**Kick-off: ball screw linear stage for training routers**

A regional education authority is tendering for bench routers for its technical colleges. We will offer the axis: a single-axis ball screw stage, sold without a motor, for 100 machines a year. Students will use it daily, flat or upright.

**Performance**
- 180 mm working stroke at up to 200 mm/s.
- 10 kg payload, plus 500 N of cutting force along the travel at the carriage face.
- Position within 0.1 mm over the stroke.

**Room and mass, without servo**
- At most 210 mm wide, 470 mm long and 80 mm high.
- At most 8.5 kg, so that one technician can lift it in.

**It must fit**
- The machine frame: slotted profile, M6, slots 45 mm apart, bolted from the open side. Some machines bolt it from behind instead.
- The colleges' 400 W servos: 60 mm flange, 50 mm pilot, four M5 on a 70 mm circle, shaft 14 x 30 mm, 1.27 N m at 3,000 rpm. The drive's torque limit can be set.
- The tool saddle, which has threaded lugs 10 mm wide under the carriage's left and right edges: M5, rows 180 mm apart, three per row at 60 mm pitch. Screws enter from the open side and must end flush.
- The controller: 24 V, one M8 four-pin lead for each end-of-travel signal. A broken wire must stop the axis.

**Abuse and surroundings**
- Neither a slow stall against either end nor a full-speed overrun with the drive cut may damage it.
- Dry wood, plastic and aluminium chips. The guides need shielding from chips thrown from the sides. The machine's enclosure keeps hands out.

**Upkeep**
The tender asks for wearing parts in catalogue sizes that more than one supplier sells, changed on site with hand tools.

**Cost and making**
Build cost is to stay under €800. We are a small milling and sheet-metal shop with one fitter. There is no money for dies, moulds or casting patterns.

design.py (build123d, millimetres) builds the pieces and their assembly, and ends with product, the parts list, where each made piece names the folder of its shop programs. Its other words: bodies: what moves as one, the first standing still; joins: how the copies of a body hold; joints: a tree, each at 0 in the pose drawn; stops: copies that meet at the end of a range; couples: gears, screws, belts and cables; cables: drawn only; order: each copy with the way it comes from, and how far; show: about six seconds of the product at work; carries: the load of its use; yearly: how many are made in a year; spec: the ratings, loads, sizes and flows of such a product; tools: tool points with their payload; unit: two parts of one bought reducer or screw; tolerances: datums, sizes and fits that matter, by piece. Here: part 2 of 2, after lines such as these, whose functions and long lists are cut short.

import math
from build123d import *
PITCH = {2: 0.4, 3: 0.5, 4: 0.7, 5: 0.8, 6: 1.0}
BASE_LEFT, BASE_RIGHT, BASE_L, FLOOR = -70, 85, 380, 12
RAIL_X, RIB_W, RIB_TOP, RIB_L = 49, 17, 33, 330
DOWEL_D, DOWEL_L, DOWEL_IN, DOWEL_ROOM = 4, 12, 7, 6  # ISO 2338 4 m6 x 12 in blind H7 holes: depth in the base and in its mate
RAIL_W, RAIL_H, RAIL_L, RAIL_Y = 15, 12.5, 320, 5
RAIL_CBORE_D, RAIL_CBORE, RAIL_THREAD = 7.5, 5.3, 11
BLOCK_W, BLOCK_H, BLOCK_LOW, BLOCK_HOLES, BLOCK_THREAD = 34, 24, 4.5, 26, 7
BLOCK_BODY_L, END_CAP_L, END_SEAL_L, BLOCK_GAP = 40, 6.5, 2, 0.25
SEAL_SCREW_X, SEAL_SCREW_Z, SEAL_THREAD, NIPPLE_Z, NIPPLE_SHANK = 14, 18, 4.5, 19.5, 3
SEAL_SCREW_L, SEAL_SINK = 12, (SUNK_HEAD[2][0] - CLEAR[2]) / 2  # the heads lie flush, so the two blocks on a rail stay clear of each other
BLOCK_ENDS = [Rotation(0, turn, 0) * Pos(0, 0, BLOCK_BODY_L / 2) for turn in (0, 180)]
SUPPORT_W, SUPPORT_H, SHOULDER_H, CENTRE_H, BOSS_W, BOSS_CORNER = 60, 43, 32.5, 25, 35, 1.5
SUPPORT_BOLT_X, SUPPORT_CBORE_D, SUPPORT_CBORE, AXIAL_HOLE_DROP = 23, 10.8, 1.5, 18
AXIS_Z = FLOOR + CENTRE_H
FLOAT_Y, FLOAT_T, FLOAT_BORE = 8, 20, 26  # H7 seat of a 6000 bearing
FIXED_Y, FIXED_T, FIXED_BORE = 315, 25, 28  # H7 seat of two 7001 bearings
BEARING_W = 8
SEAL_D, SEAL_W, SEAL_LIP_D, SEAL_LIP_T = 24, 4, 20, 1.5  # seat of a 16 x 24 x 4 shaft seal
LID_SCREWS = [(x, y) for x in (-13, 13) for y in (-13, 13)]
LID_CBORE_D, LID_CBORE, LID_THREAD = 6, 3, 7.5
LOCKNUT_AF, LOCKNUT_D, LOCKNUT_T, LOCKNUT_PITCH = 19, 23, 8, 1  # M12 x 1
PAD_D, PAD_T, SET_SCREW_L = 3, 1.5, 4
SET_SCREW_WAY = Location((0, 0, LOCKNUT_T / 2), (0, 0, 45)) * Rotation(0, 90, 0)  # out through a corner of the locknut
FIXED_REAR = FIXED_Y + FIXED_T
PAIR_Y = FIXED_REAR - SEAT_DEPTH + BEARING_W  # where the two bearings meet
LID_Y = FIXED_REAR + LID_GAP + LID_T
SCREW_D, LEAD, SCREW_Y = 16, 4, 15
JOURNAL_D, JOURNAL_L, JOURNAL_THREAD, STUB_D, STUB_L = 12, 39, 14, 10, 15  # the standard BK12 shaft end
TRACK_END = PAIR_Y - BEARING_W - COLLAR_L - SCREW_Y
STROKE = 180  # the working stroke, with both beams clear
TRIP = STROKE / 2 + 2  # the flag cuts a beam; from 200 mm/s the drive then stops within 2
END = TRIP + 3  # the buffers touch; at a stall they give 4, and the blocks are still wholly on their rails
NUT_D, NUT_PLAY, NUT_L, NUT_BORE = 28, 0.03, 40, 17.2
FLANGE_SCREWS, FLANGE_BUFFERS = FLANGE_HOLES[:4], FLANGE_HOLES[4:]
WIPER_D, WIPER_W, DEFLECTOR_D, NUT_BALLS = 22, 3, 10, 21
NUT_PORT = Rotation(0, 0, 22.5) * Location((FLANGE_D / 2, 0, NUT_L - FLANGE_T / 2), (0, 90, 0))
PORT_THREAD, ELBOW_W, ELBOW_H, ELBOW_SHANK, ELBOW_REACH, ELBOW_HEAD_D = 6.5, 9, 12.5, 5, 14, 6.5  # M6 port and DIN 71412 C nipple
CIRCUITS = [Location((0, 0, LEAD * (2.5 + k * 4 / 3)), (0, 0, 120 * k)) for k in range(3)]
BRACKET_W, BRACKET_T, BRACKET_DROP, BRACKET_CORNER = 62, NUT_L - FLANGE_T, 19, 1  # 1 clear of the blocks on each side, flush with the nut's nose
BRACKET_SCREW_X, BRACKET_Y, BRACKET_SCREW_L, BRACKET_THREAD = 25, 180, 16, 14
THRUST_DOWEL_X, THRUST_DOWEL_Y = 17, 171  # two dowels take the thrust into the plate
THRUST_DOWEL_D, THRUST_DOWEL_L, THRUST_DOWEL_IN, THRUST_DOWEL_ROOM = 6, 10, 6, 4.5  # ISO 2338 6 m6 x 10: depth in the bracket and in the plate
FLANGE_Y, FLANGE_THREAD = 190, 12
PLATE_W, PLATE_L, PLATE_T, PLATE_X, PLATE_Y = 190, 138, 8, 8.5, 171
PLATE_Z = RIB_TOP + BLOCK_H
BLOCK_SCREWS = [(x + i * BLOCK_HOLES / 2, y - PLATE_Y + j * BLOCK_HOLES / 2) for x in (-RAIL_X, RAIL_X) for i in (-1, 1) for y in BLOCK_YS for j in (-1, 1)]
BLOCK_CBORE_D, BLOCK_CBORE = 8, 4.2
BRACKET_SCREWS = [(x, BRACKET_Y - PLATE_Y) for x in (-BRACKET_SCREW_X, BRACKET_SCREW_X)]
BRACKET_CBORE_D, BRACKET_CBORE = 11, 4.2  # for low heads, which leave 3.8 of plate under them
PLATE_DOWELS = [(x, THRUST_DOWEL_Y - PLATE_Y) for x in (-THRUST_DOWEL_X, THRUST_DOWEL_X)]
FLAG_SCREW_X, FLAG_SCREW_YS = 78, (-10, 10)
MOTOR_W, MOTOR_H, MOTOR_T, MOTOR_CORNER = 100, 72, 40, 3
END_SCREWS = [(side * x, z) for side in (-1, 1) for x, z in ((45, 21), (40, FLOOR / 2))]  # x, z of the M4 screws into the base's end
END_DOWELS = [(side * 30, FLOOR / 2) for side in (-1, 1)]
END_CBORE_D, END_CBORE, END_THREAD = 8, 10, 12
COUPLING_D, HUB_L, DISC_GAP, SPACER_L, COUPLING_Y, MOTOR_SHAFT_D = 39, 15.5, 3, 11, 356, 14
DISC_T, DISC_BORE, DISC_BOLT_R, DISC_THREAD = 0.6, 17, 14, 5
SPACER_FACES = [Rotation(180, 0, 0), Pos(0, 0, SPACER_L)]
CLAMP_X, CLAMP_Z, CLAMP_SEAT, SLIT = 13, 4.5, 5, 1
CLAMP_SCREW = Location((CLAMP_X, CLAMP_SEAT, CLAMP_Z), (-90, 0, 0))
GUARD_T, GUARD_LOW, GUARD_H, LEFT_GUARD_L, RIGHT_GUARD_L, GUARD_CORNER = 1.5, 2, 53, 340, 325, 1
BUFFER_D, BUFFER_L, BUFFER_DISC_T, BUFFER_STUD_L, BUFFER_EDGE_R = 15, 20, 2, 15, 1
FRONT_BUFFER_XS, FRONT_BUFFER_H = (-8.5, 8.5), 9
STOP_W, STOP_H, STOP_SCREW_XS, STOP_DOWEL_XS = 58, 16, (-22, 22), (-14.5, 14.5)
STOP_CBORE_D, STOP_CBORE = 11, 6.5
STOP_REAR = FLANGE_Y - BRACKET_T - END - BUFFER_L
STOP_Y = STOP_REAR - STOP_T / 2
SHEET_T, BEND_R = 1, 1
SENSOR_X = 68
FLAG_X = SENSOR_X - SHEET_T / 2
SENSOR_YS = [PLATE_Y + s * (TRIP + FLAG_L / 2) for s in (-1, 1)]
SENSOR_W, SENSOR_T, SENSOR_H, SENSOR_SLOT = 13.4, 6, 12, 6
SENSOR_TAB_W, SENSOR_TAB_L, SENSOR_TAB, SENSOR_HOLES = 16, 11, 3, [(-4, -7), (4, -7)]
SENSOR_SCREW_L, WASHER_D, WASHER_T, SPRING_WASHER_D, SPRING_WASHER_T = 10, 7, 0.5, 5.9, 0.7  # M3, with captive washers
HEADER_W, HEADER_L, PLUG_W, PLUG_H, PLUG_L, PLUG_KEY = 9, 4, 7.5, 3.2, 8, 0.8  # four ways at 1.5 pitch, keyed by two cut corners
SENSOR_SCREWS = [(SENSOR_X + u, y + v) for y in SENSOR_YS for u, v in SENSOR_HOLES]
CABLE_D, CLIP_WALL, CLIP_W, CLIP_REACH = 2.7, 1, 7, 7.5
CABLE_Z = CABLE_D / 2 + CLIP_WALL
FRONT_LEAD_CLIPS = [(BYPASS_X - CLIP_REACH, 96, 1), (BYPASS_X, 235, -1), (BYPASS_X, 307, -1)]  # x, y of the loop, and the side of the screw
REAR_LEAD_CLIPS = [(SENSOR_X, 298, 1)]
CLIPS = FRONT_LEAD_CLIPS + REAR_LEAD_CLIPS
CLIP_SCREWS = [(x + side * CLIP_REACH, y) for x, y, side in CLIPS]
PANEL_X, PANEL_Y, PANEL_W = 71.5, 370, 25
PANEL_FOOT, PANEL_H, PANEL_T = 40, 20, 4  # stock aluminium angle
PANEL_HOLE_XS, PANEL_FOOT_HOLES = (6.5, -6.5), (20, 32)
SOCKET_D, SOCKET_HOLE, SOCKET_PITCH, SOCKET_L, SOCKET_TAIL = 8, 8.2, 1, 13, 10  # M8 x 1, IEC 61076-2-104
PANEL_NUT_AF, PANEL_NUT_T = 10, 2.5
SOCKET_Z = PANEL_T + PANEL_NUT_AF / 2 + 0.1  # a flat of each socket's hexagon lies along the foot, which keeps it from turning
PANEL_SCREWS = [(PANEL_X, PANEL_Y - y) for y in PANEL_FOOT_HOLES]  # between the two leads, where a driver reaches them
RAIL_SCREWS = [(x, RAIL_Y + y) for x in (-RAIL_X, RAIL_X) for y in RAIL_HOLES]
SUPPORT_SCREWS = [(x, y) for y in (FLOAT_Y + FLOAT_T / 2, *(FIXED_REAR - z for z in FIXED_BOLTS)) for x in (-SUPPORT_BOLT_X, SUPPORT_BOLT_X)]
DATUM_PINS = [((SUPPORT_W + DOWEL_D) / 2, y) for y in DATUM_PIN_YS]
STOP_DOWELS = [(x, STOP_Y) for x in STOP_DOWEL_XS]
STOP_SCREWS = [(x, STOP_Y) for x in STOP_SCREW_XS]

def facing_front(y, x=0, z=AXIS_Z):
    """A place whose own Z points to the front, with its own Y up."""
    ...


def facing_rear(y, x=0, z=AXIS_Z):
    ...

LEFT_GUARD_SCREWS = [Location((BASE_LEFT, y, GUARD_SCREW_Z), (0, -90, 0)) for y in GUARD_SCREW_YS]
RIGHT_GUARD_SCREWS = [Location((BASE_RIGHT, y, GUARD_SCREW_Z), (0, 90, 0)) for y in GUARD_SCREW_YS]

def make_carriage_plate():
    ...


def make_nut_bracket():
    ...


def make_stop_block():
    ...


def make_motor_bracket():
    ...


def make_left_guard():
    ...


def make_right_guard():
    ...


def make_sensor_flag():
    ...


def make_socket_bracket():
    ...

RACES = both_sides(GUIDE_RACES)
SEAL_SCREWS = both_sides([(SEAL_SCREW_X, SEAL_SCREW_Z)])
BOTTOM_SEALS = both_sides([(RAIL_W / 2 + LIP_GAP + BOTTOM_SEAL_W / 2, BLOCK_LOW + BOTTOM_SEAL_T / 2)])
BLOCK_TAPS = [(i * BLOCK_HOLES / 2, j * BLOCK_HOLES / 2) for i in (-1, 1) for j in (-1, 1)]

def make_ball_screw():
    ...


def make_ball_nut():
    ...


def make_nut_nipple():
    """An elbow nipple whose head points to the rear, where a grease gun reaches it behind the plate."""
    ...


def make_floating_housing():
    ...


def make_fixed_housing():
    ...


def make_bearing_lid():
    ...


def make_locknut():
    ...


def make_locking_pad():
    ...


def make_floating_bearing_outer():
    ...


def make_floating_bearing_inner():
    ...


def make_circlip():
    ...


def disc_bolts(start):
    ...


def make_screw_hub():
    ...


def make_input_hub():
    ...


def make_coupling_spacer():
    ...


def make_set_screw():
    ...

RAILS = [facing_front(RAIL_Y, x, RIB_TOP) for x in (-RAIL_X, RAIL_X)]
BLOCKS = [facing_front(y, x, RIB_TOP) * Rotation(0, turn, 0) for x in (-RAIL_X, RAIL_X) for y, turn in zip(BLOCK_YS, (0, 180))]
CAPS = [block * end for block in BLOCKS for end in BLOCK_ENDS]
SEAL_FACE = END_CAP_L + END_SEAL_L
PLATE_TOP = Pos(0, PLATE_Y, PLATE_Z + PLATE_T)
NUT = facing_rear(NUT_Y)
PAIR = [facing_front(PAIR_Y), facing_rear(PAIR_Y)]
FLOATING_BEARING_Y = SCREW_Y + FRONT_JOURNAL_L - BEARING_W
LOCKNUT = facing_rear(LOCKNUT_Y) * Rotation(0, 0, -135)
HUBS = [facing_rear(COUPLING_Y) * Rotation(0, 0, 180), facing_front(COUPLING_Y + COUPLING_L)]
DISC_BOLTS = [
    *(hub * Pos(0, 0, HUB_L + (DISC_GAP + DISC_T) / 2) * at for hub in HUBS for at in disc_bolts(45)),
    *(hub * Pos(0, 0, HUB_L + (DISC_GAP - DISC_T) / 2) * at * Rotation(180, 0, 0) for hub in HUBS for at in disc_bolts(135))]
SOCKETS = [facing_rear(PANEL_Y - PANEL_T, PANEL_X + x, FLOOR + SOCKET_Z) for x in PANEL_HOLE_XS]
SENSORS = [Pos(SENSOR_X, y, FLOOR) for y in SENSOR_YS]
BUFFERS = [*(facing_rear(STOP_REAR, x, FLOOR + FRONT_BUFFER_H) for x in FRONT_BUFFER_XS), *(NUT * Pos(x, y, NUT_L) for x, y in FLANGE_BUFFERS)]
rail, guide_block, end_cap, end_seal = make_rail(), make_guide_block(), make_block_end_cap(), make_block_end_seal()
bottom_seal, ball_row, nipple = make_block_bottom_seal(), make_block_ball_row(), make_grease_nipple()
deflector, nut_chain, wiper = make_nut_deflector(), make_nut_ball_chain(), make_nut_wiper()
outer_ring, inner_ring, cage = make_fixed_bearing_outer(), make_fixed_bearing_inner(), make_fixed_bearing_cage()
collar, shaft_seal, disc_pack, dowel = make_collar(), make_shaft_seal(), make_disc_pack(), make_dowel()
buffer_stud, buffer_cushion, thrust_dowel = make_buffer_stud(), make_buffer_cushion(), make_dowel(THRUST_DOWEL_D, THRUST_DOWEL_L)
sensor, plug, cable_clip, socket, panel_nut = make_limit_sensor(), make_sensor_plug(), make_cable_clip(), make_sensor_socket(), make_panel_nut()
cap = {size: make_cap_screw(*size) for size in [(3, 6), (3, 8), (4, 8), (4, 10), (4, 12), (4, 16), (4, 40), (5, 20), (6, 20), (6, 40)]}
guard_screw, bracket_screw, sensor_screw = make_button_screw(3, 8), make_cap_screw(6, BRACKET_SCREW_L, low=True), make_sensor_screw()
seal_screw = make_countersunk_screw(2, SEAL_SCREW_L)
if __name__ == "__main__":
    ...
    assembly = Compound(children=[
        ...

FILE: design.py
        *[Pos(x, y, FLOOR - DOWEL_IN) * dowel for x, y in STOP_DOWELS],  # Dowel
        *[facing_rear(BASE_L - DOWEL_IN, x, z) * dowel for x, z in END_DOWELS],  # Dowel
        *[Pos(x, y, FLOOR - DOWEL_IN) * dowel for x, y in DATUM_PINS],  # Datum pin
        *[at * rail for at in RAILS],  # Rail
        *[Pos(x, y, RIB_TOP + RAIL_H - RAIL_CBORE) * cap[4, 16] for x, y in RAIL_SCREWS],  # Rail screw
        Location(Plane.YZ.offset(BASE_LEFT - GUARD_T)) * Pos(0, GUARD_LOW) * make_left_guard(),  # Left guard-1
        Location(Plane.YZ.offset(BASE_RIGHT)) * Pos(0, GUARD_LOW) * make_right_guard(),  # Right guard-1
        *[at * Pos(0, 0, GUARD_T) * guard_screw for at in LEFT_GUARD_SCREWS + RIGHT_GUARD_SCREWS],  # Guard screw
        facing_front(BASE_L + MOTOR_T) * make_motor_bracket(),  # Motor bracket-1
        *[facing_rear(BASE_L + MOTOR_T - END_CBORE, x, z) * cap[4, 40] for x, z in END_SCREWS],  # End screw

        *[at * guide_block for at in BLOCKS],  # Guide block
        *[at * end_cap for at in CAPS],  # Block end cap
        *[at * Pos(0, 0, END_CAP_L) * end_seal for at in CAPS],  # Block end seal
        *[at * Pos(x, y, SEAL_FACE) * seal_screw for at in CAPS for x, y in SEAL_SCREWS],  # Block seal screw
        *[at * Pos(x, y) * bottom_seal for at in BLOCKS for x, y in BOTTOM_SEALS],  # Block bottom seal
        *[at * Pos(x, y) * ball_row for at in BLOCKS for x, y in RACES],  # Block ball row
        *[at * Pos(0, NIPPLE_Z, SEAL_FACE) * nipple for at in CAPS[::2]],  # Block nipple
        Pos(0, PLATE_Y, PLATE_Z) * make_carriage_plate(),  # Carriage plate-1
        *[PLATE_TOP * Pos(x, y, -BLOCK_CBORE) * cap[4, 10] for x, y in BLOCK_SCREWS],  # Block screw
        facing_front(FLANGE_Y) * make_nut_bracket(),  # Nut bracket-1
        *[PLATE_TOP * Pos(x, y, -BRACKET_CBORE) * bracket_screw for x, y in BRACKET_SCREWS],  # Bracket screw
        *[Pos(x, THRUST_DOWEL_Y, PLATE_Z - THRUST_DOWEL_IN) * thrust_dowel for x, _ in PLATE_DOWELS],  # Thrust dowel

        facing_rear(SCREW_Y) * make_ball_screw(),  # Ball screw-1
        NUT * make_ball_nut(),  # Ball nut-1
        *[NUT * at * deflector for at in CIRCUITS],  # Nut deflector
        *[NUT * at * nut_chain for at in CIRCUITS],  # Nut ball chain
        *[NUT * Pos(0, 0, z) * wiper for z in (0, NUT_L - WIPER_W)],  # Nut wiper
        NUT * NUT_PORT * make_nut_nipple(),  # Nut nipple-1
        *[NUT * Pos(x, y, NUT_L) * cap[5, 20] for x, y in FLANGE_SCREWS],  # Flange screw

        facing_front(FLOAT_Y + FLOAT_T) * make_floating_housing(),  # Floating housing-1
        facing_rear(FLOATING_BEARING_Y) * make_floating_bearing_outer(),  # Floating bearing outer-1
        facing_rear(FLOATING_BEARING_Y) * make_floating_bearing_inner(),  # Floating bearing inner-1
        facing_front(FLOATING_BEARING_Y) * Rotation(0, 0, 90) * make_circlip(),  # Circlip-1
        facing_front(FIXED_REAR) * make_fixed_housing(),  # Fixed housing-1
        *[at * outer_ring for at in PAIR],  # Fixed bearing outer
        *[at * inner_ring for at in PAIR],  # Fixed bearing inner
        *[at * cage for at in PAIR],  # Fixed bearing cage
        *[at * Pos(0, 0, BEARING_W) * collar for at in PAIR],  # Collar
        *[at * shaft_seal for at in (facing_rear(FIXED_Y + SEAL_LIP_T), facing_front(LID_Y - SEAL_LIP_T))],  # Shaft seal
        facing_front(LID_Y) * make_bearing_lid(),  # Bearing lid-1
        *[facing_rear(LID_Y - LID_CBORE) * Pos(x, y) * cap[3, 8] for x, y in LID_SCREWS],  # Lid screw
        LOCKNUT * make_locknut(),  # Locknut-1
        LOCKNUT * SET_SCREW_WAY * Pos(0, 0, JOURNAL_D / 2) * make_locking_pad(),  # Locking pad-1
        LOCKNUT * SET_SCREW_WAY * Pos(0, 0, JOURNAL_D / 2 + PAD_T + SET_SCREW_L) * make_set_screw(),  # Set screw-1
        *[Pos(x, y, FLOOR + SHOULDER_H - SUPPORT_CBORE) * cap[6, 40] for x, y in SUPPORT_SCREWS],  # Support screw

        HUBS[0] * make_screw_hub(),  # Screw hub-1
        HUBS[1] * make_input_hub(),  # Input hub-1
        HUBS[0] * Pos(0, 0, HUB_L + DISC_GAP) * make_coupling_spacer(),  # Coupling spacer-1
        *[at * Pos(0, 0, HUB_L) * disc_pack for at in HUBS],  # Disc pack
        *[at * cap[3, 6] for at in DISC_BOLTS],  # Disc bolt
        *[at * CLAMP_SCREW * cap[4, 16] for at in HUBS],  # Clamp screw

        Pos(0, STOP_Y, FLOOR) * make_stop_block(),  # Stop block-1
        *[Pos(x, y, FLOOR + STOP_H - STOP_CBORE) * cap[6, 20] for x, y in STOP_SCREWS],  # Stop screw
        *[at * buffer_stud for at in BUFFERS],  # Buffer stud
        *[at * Pos(0, 0, BUFFER_DISC_T) * buffer_cushion for at in BUFFERS],  # Buffer cushion
        Location((FLAG_X, PLATE_Y, PLATE_Z), (180, 0, 0)) * make_sensor_flag(),  # Sensor flag-1
        *[Location((FLAG_SCREW_X, PLATE_Y + y, PLATE_Z - SHEET_T), (180, 0, 0)) * cap[4, 8] for y in FLAG_SCREW_YS],  # Flag screw
        *[at * sensor for at in SENSORS],  # Limit sensor
        *[at * plug for at in SENSORS],  # Sensor plug
        *[Pos(x, y, FLOOR + SENSOR_TAB) * sensor_screw for x, y in SENSOR_SCREWS],  # Sensor screw
        *[Location((*at, FLOOR), (0, 0, 90 - 90 * side)) * cable_clip for at, (_, _, side) in zip(CLIP_SCREWS, CLIPS)],  # Cable clip
        *[Pos(x, y, FLOOR + 2 * CLIP_WALL) * cap[4, 10] for x, y in CLIP_SCREWS],  # Clip screw
        Location((PANEL_X, PANEL_Y, FLOOR), (0, 0, -90)) * make_socket_bracket(),  # Socket bracket-1
        *[Pos(x, y, FLOOR + PANEL_T) * cap[4, 12] for x, y in PANEL_SCREWS],  # Panel screw
        *[at * socket for at in SOCKETS],  # Sensor socket
        *[at * Location((0, 0, PANEL_T), (0, 0, 90)) * panel_nut for at in SOCKETS],  # Panel nut
    ])


def copies(name, count, first=1):
    return [f"{name}-{k}" for k in range(first, first + count)]


def made(folder, material, finish, **more):
    return {"folder": folder, "material": material, "finish": finish, **more}


def bought(name, material, finish, grams, **more):
    return {"bought": name, "material": material, "finish": finish, "grams": grams, **more}


def thread(d, pitch, start, end, male=False):
    return {"male": male, "d": d, "pitch": pitch, "from": list(start), "to": list(end)}


def tapping(m, at, depth):
    return thread(m, PITCH[m], at.position, (at * Pos(0, 0, -depth)).position)


def shank(m, length):
    return thread(m, PITCH[m], (0, 0, 0), (0, 0, -length), male=True)


def put(names, way, travel):
    return {"put": names, "from": way, "travel": travel}


def block_parts(k):
    """The copies that make up guide block k, counted from 0."""
    counts = {"Guide block": 1, "Block end cap": 2, "Block end seal": 2, "Block seal screw": 4, "Block bottom seal": 2, "Block ball row": 4, "Block nipple": 1}
    return [copy for name, n in counts.items() for copy in copies(name, n, k * n + 1)]


def buffer_parts(k):
    return [f"Buffer stud-{k}", f"Buffer cushion-{k}"]


def turn_for(travel):
    """Degrees of the screw that move the carriage so far to the rear."""
    return -360 * travel / LEAD


def sensor_lead(sensor_y, clips, socket_x):
    """From a sensor's plug through its clips and over the bracket's foot to the tail of its socket."""
    low = FLOOR + CABLE_Z
    points = [(SENSOR_X, sensor_y + SENSOR_T / 2 + PLUG_L, low), *((x, y + s * CLIP_W / 2, low) for x, y, _ in clips for s in (-1, 1)),
              (PANEL_X + socket_x, PANEL_Y - PANEL_FOOT, low + PANEL_T), (PANEL_X + socket_x, PANEL_Y - PANEL_T - SOCKET_TAIL, FLOOR + SOCKET_Z)]
    return {"d": CABLE_D, "finish": "black rubber", "through": [["frame", list(p), REAR] for p in points]}


ABOVE, BELOW, FRONT, REAR, LEFT, RIGHT = [0, 0, 1], [0, 0, -1], [0, -1, 0], [0, 1, 0], [-1, 0, 0], [1, 0, 0]
ALUMINIUM, C45, STAINLESS, BEARING_STEEL = "aluminium 6061-T6", "steel C45", "stainless steel 304", "bearing steel 100Cr6"
GUIDE = "linear guide block size 15, caged balls, 34 x 57 x 24, grade H"
BALL_SCREW = "ball screw 1604 C7 with flanged nut, 7.5 kN, ends machined for BK12 and BF12"
BK12 = "fixed support unit BK12: angular contact ball bearing 7001 pair, preloaded and sealed, with collars and locknut"
BF12 = "floating support unit BF12, supplied with its 6000 and circlip"
BUFFER = "polyurethane buffer 15 x 20, 92 Shore A, on a steel stud M5 x 15"
SENSOR_LEAD = "ready-made sensor lead, 30 V 1 A: M8 panel connector, 4 pins, to a crimped 4-way plug"
COUPLING = "double disc coupling 39 x 48, clamping hubs, bores 10 and 14, 8 N m"
NUT_PARTS = ["Ball nut-1", *copies("Nut deflector", 3), *copies("Nut ball chain", 3), *copies("Nut wiper", 2)]
COUPLING_PARTS = ["Screw hub-1", "Input hub-1", "Coupling spacer-1", *copies("Disc pack", 2), *copies("Disc bolt", 8)]
HUB_THREADS = [thread(4, PITCH[4], (CLAMP_X, -SLIT / 2, CLAMP_Z), (CLAMP_X, -CLAMP_X, CLAMP_Z)), *(tapping(3, Pos(0, 0, HUB_L) * at, DISC_THREAD) for at in disc_bolts(45))]
STALL = 3100  # N, at the drive's torque limit

product = {
    "name": "Ball screw linear stage",
    "yearly": 100,
    "pieces": {
        "Base": made("base", ALUMINIUM, "aluminium"),
        "Carriage plate": made("carriage_plate", ALUMINIUM, "anodised aluminium"),
        "Nut bracket": made("nut_bracket", ALUMINIUM, "aluminium"),
        "Motor bracket": made("motor_bracket", ALUMINIUM, "anodised aluminium"),
        "Stop block": made("stop_block", ALUMINIUM, "aluminium"),
        "Left guard": made("left_guard", STAINLESS, "stainless steel"),
        "Right guard": made("right_guard", STAINLESS, "stainless steel"),
        "Sensor flag": made("sensor_flag", STAINLESS, "stainless steel"),
        "Socket bracket": made("socket_bracket", ALUMINIUM, "aluminium"),

        "Rail": bought("linear guide rail size 15, 15 x 12.5 x 320", "hardened shaft steel", "blackened steel", 385),
        "Guide block": bought(GUIDE, BEARING_STEEL, "steel", 140, threads=[
            *(thread(4, PITCH[4], (x, BLOCK_H, z), (x, BLOCK_H - BLOCK_THREAD, z)) for x, z in BLOCK_TAPS),
            *(tapping(2, end * Pos(x, y), SEAL_THREAD) for end in BLOCK_ENDS for x, y in SEAL_SCREWS)]),
        "Block end cap": bought(GUIDE, "acetal (POM)", "black plastic", 4),
        "Block end seal": bought(GUIDE, "rubber NBR", "black rubber", 1.5),
        "Block seal screw": bought(GUIDE, STAINLESS, "stainless steel", 0.4, threads=[shank(2, SEAL_SCREW_L)]),
        "Block bottom seal": bought(GUIDE, "rubber NBR", "black rubber", 0.3),
        "Block ball row": bought(GUIDE, BEARING_STEEL, "chrome", 1.2),
        "Block nipple": bought(GUIDE, "brass C360", "brass", 0.9),
        "Ball screw": bought(BALL_SCREW, BEARING_STEEL, "steel", 455, threads=[
            thread(JOURNAL_D, LOCKNUT_PITCH, (0, 0, TRACK_END + JOURNAL_L - JOURNAL_THREAD), (0, 0, TRACK_END + JOURNAL_L), male=True)]),
        "Ball nut": bought(BALL_SCREW, "case-hardening steel 16MnCr5", "blackened steel", 170, threads=[tapping(6, NUT_PORT, PORT_THREAD)]),
        "Nut deflector": bought(BALL_SCREW, "acetal (POM)", "orange plastic", 0.4),
        "Nut ball chain": bought(BALL_SCREW, BEARING_STEEL, "chrome", 1.2),
        "Nut wiper": bought(BALL_SCREW, "acetal (POM)", "black plastic", 0.7),
        "Nut nipple": bought("elbow grease nipple DIN 71412 C M6", "free-cutting steel 11SMnPb30", "zinc steel", 10, threads=[shank(6, ELBOW_SHANK)]),
        "Fixed housing": bought(BK12, C45, "blackened steel", 295, threads=[tapping(3, Location((x, y, 0), (180, 0, 0)), LID_THREAD) for x, y in LID_SCREWS]),
        "Bearing lid": bought(BK12, C45, "blackened steel", 27),
        "Lid screw": bought(BK12, "alloy steel 42CrMo4", "blackened steel", 0.9, threads=[shank(3, 8)]),
        "Shaft seal": bought(BK12, "rubber NBR", "black rubber", 1.5),
        "Collar": bought(BK12, "alloy steel 42CrMo4", "blackened steel", 5),
        "Locknut": bought(BK12, C45, "blackened steel", 14, threads=[
            thread(JOURNAL_D, LOCKNUT_PITCH, (0, 0, 0), (0, 0, LOCKNUT_T)), tapping(4, SET_SCREW_WAY * Pos(0, 0, LOCKNUT_D / 2), (LOCKNUT_D - JOURNAL_D) / 2)]),
        "Locking pad": bought(BK12, "brass C360", "brass", 0.1),
        "Fixed bearing outer": bought(BK12, BEARING_STEEL, "steel", 10),
        "Fixed bearing inner": bought(BK12, BEARING_STEEL, "steel", 6),
        "Fixed bearing cage": bought(BK12, BEARING_STEEL, "chrome", 5),
        "Floating housing": bought(BF12, C45, "blackened steel", 250),
        "Floating bearing outer": {"bought": "BEARING 6000", "finish": "black rubber"},
        "Floating bearing inner": {"bought": "BEARING 6000"},
        "Circlip": bought("circlip DIN 471 10 x 1", "spring steel", "blackened steel", 0.4, flexible=True),
        "Screw hub": bought(COUPLING, ALUMINIUM, "aluminium", 42, threads=HUB_THREADS),
        "Input hub": bought(COUPLING, ALUMINIUM, "aluminium", 39, threads=HUB_THREADS),
        "Coupling spacer": bought(COUPLING, ALUMINIUM, "aluminium", 27, threads=[tapping(3, face * at, DISC_THREAD) for face in SPACER_FACES for at in disc_bolts(45)]),
        "Disc pack": bought(COUPLING, "stainless spring steel 301", "stainless steel", 5),
        "Disc bolt": bought(COUPLING, "alloy steel 42CrMo4", "blackened steel", 0.8, threads=[shank(3, 6)]),
        "Buffer stud": bought(BUFFER, "cold-heading steel C10C", "zinc steel", 5, threads=[shank(5, BUFFER_STUD_L)]),
        "Buffer cushion": bought(BUFFER, "TPU", "black rubber", 4),
        "Limit sensor": bought("slotted photo sensor 24 V 15 mA, NPN, with keyed 4-way connector", "PBT-GF30", "black plastic", 3),
        "Sensor plug": bought(SENSOR_LEAD, "PA6", "white plastic", 0.3),
        "Cable clip": bought("nylon P-clip 2.5 mm for M4", "PA6", "black plastic", 0.3),
        "Sensor socket": bought(SENSOR_LEAD, "brass C360", "nickel", 5, threads=[thread(SOCKET_D, SOCKET_PITCH, (0, 0, 0), (0, 0, SOCKET_L), male=True)]),
        "Panel nut": bought("panel nut M8 x 1", "brass C360", "nickel", 0.8, threads=[thread(SOCKET_D, SOCKET_PITCH, (0, 0, 0), (0, 0, PANEL_NUT_T))]),

        "Dowel": {"bought": "ISO2338 4x12"},
        "Datum pin": {"bought": "ISO2338 4x12"},
        "Thrust dowel": {"bought": "ISO2338 6x10"},
        "Rail screw": {"bought": "ISO4762 M4x16", "finish": "zinc steel"},
        "Guard screw": {"bought": "ISO7380 M3x8", "finish": "zinc steel"},
        "End screw": {"bought": "ISO4762 M4x40"},
        "Block screw": {"bought": "ISO4762 M4x10", "finish": "zinc steel"},
        "Bracket screw": bought("low head socket cap screw DIN 7984 M6x16, 10.9", "alloy steel 42CrMo4", "zinc steel", 5, threads=[shank(6, BRACKET_SCREW_L)]),
        "Flange screw": {"bought": "ISO4762 M5x20"},
        "Set screw": {"bought": "ISO4026 M4x4"},
        "Support screw": {"bought": "ISO4762 M6x40", "finish": "zinc steel"},
        "Clamp screw": {"bought": "ISO4762 M4x16"},
        "Stop screw": {"bought": "ISO4762 M6x20"},
        "Flag screw": {"bought": "ISO4762 M4x8"},
        "Sensor screw": bought("socket cap screw M3x10 with captive spring and plain washers", STAINLESS, "stainless steel", 1.2,
                               threads=[shank(3, SENSOR_SCREW_L - WASHER_T - SPRING_WASHER_T)]),
        "Clip screw": {"bought": "ISO4762 M4x10", "finish": "zinc steel"},
        "Panel screw": {"bought": "ISO4762 M4x12"},
    },
    "bodies": {
        "frame": ["Base-1"],
        "spindle": ["Ball screw-1", "Floating bearing inner-1", "Circlip-1", *copies("Fixed bearing inner", 2), *copies("Collar", 2),
                    "Locknut-1", "Locking pad-1", "Set screw-1", *COUPLING_PARTS, *copies("Clamp screw", 2)],
        "carriage": ["Carriage plate-1", "Nut bracket-1", "Sensor flag-1", "Nut nipple-1", *NUT_PARTS, *(copy for k in range(4) for copy in block_parts(k)),
                     *copies("Block screw", 16), *copies("Bracket screw", 2), *copies("Thrust dowel", 2), *copies("Flange screw", 4), *copies("Flag screw", 2),
                     *buffer_parts(3), *buffer_parts(4)],
    },
    "joins": [
        *[[f"Block nipple-{k}", f"Block end cap-{2 * k - 1}", "press"] for k in range(1, 5)],  # drive-in nipples
        *[[part, "Ball nut-1", "press"] for part in copies("Nut wiper", 2) + copies("Nut deflector", 3)],  # they come fixed in the nut by its maker
        ["Shaft seal-1", "Fixed housing-1", "press"],
        ["Shaft seal-2", "Bearing lid-1", "press"],
        ["Screw hub-1", "Ball screw-1", "clamp"],
        *[[pin, "Base-1", "press"] for pin in copies("Datum pin", len(DATUM_PINS)) + copies("Dowel", 2, 3)],
        *[[pin, "Nut bracket-1", "press"] for pin in copies("Thrust dowel", 2)],
        *[[f"Sensor plug-{k}", f"Limit sensor-{k}", "press"] for k in (1, 2)],  # friction-lock plugs
    ],
    # Before assembly the motor bracket is centred on a mandrel that stands in the fixed support's place, and screwed tight.
    # Its dowel holes are then drilled on into the base and reamed through both, and the two pieces stay a pair.
    "tolerances": {"together": [["Base", "Motor bracket"]]},
    "joints": [
        {"name": "travel", "type": "slide", "on": "frame", "moves": "carriage", "at": [0, BRACKET_Y, AXIS_Z], "axis": REAR, "range": [-END, END]},
        {"name": "screw", "type": "hinge", "on": "frame", "moves": "spindle", "at": [0, PAIR_Y, AXIS_Z], "axis": REAR, "range": [turn_for(END), turn_for(-END)]},
    ],
    # Right-hand screw: one turn moves the carriage by one lead, and 1 N m pushes it with about 1,400 N
    "couples": [{"follows": "travel", "drive": "screw", "ratio": -LEAD / 360, "between": ["Ball nut-1", "Ball screw-1"], "unit": True}],
    "stops": [
        {"joint": "travel", "at": -END, "between": ["Nut bracket-1", "Buffer cushion-1"]},
        {"joint": "travel", "at": END, "between": ["Buffer cushion-3", "Fixed housing-1"]},
    ],
    # A bare axis has no drives: the user's servo, with its encoder, bolts to the motor bracket and turns the input hub.
    # The screw back-drives, so upright use needs a brake, which the servo isn't said to have. The drive's torque limit is 2.2 N m, for the 7001 pair.
    # The limit sensors must be wired to cut the drive: the buffers take a coasting overrun or a slow stall, not a run-in at speed under power.
    # Top and front are open: the host machine's enclosure keeps hands from the plate and the coupling.
    "tools": [{"on": "Carriage plate-1", "at": [PLATE_X, PLATE_Y, PLATE_Z + PLATE_T], "payload_kg": 10}],
    # Supply: one rail, 24 V DC 30 mA, fused in the host's controller, through pins 1 (plus) and 3 (minus) of each M8 socket.
    # Front limit and home: Limit sensor-1, Sensor plug-1, first cable, Sensor socket-1, pin 4 to the drive's reverse inhibit input.
    # Rear limit: Limit sensor-2, Sensor plug-2, second cable, Sensor socket-2, pin 4 to the drive's forward inhibit input.
    # Pin 4 conducts while the beam is clear, so a broken lead stops the axis. The stop button and the servo's leads are the host's.
    "cables": [sensor_lead(*lead) for lead in zip(SENSOR_YS, (FRONT_LEAD_CLIPS, REAR_LEAD_CLIPS), PANEL_HOLE_XS)],
    # Every screw is tightened at its own step: the rails are pushed against their shoulders, and the supports against their datum pins.
    # The plate finds its place on the nut bracket's dowels, and is held while the bracket's screws draw them home, so that nothing
    # presses on the ball screw. The play of the block screws then takes up what is left sideways.
    # Screws on metal take medium thread locker, the nut bracket's two at 10 N m. Those of the sensors and clips go in dry, at 0.3 N m.
    "order": [
        {"put": ["Base-1"]},
        put(copies("Dowel", 2) + copies("Datum pin", len(DATUM_PINS)), ABOVE, 40),
        put(copies("Dowel", 2, 3), REAR, 20),
        put(copies("Rail", 2), ABOVE, 30),
        put(copies("Rail screw", 12), ABOVE, 30),
        {"group": "front stop", "steps": [
            {"put": ["Stop block-1"]},
            *[put(buffer_parts(k), REAR, 20) for k in (1, 2)]]},
        put(["@front stop"], ABOVE, 60),
        put(copies("Stop screw", 2), ABOVE, 60),
        put(copies("Limit sensor", 2), ABOVE, 60),
        put(copies("Sensor screw", 4), ABOVE, 60),
        {"group": "socket panel", "steps": [
            {"put": ["Socket bracket-1"]},
            put(copies("Sensor socket", 2), FRONT, 60),
            put(copies("Panel nut", 2), REAR, 20)]},
        put(["@socket panel"], ABOVE, 60),
        put(copies("Panel screw", 2), ABOVE, 60),
        {"put": copies("Sensor plug", 2), "path": [[0, PLUG_L, 0], [0, 0, 60]]},
        put(copies("Cable clip", len(CLIPS)), ABOVE, 60),
        put(copies("Clip screw", len(CLIPS)), ABOVE, 60),
        # The next two groups are the BK12, which comes built so from its maker
        {"group": "lid", "steps": [
            {"put": ["Bearing lid-1"]},
            put(["Shaft seal-2"], FRONT, 15)]},
        {"group": "fixed support", "steps": [
            {"put": ["Fixed housing-1"]},
            put(["Shaft seal-1"], REAR, 35),
            *[put([f"Fixed bearing {part}-{k}" for part in ("outer", "inner", "cage")], REAR, 30) for k in (1, 2)],
            put(["@lid"], REAR, 20),
            put(copies("Lid screw", 4), REAR, 20)]},
        {"group": "bracket", "steps": [
            {"put": ["Nut bracket-1"]},
            put(copies("Thrust dowel", 2), ABOVE, 15)]},
        {"group": "screw drive", "steps": [
            {"put": ["Ball screw-1", *NUT_PARTS]},
            put(["Nut nipple-1"], list((NUT * NUT_PORT).z_axis.direction), 20),
            put(["@bracket"], FRONT, 200),
            put(copies("Flange screw", 4), REAR, 200),
            *[put(buffer_parts(k), REAR, 200) for k in (3, 4)],
            put(["Collar-1"], REAR, 70),
            put(["@fixed support"], REAR, 70),
            put(["Collar-2"], REAR, 45),
            put(["Locknut-1"], REAR, 35),
            put(["Locking pad-1"], ABOVE, 25),
            put(["Set screw-1"], ABOVE, 25),
            put(["Floating bearing outer-1", "Floating bearing inner-1"], FRONT, 20),
            put(["Circlip-1"], FRONT, 10),
            put(["Floating housing-1"], FRONT, 25)]},
        put(["@screw drive"], ABOVE, 60),
        put(copies("Support screw", 6), ABOVE, 60),
        put(block_parts(0), FRONT, 180),
        put(block_parts(1), REAR, 230),
        put(block_parts(2), FRONT, 180),
        put(block_parts(3), REAR, 230),
        put(COUPLING_PARTS, REAR, 45),
        put(copies("Clamp screw", 2), ABOVE, 40),
        put(["Motor bracket-1"], REAR, 35),
        put(copies("End screw", 4), REAR, 60),
        {"group": "table", "steps": [
            {"put": ["Carriage plate-1"]},
            put(["Sensor flag-1"], BELOW, 20),
            put(copies("Flag screw", 2), BELOW, 55)]},
        put(["@table"], ABOVE, 65),
        put(copies("Bracket screw", 2), ABOVE, 30),
        put(copies("Block screw", 16), ABOVE, 30),
        put(["Left guard-1"], LEFT, 30),
        put(copies("Guard screw", 4), LEFT, 30),
        put(["Right guard-1"], RIGHT, 30),
        put(copies("Guard screw", 4, 5), RIGHT, 30),
    ],
    "show": [{"move": {"screw": turn_for(to)}, "seconds": seconds} for to, seconds in ((-TRIP, 1.5), (-STROKE / 2, 0.3), (STROKE / 2, 3), (0, 1.5))],
    "carries": [{"on": ["Carriage plate-1"], "newtons": 100}],
    "spec": {
        "size": [PLATE_W, BASE_L + MOTOR_T, MOTOR_H],
        "grams": 7000,
        "volts": 24,
        "work": [{"drive": "screw", "by": "motor", "out": "travel", "travel": STROKE, "newtons": 500, "rated": 1270}],  # with the user's 400 W servo
        "mates": [["Motor bracket-1", "PCD 70"]],
        "loads": [
            {"on": "Carriage plate-1", "newtons": 500, "way": REAR, "at": [PLATE_X, PLATE_Y, PLATE_Z + PLATE_T]},
            {"joint": "screw", "newton_metres": 1.27},
            # A stall at the torque limit: on the front buffers, on the rear buffers, and with the plate jammed
            {"on": "Stop block-1", "newtons": STALL, "way": FRONT, "at": [0, STOP_REAR, FLOOR + FRONT_BUFFER_H]},
            {"on": "Nut bracket-1", "newtons": STALL, "way": REAR, "at": [0, FLANGE_Y - BRACKET_T, FLOOR + FRONT_BUFFER_H]},
            {"on": "Fixed housing-1", "newtons": STALL, "way": REAR, "at": [0, FIXED_Y, AXIS_Z]},
            {"on": "Carriage plate-1", "newtons": STALL, "way": REAR, "at": [0, PLATE_Y - PLATE_L / 2, PLATE_Z + PLATE_T / 2]},
        ],
    },
}
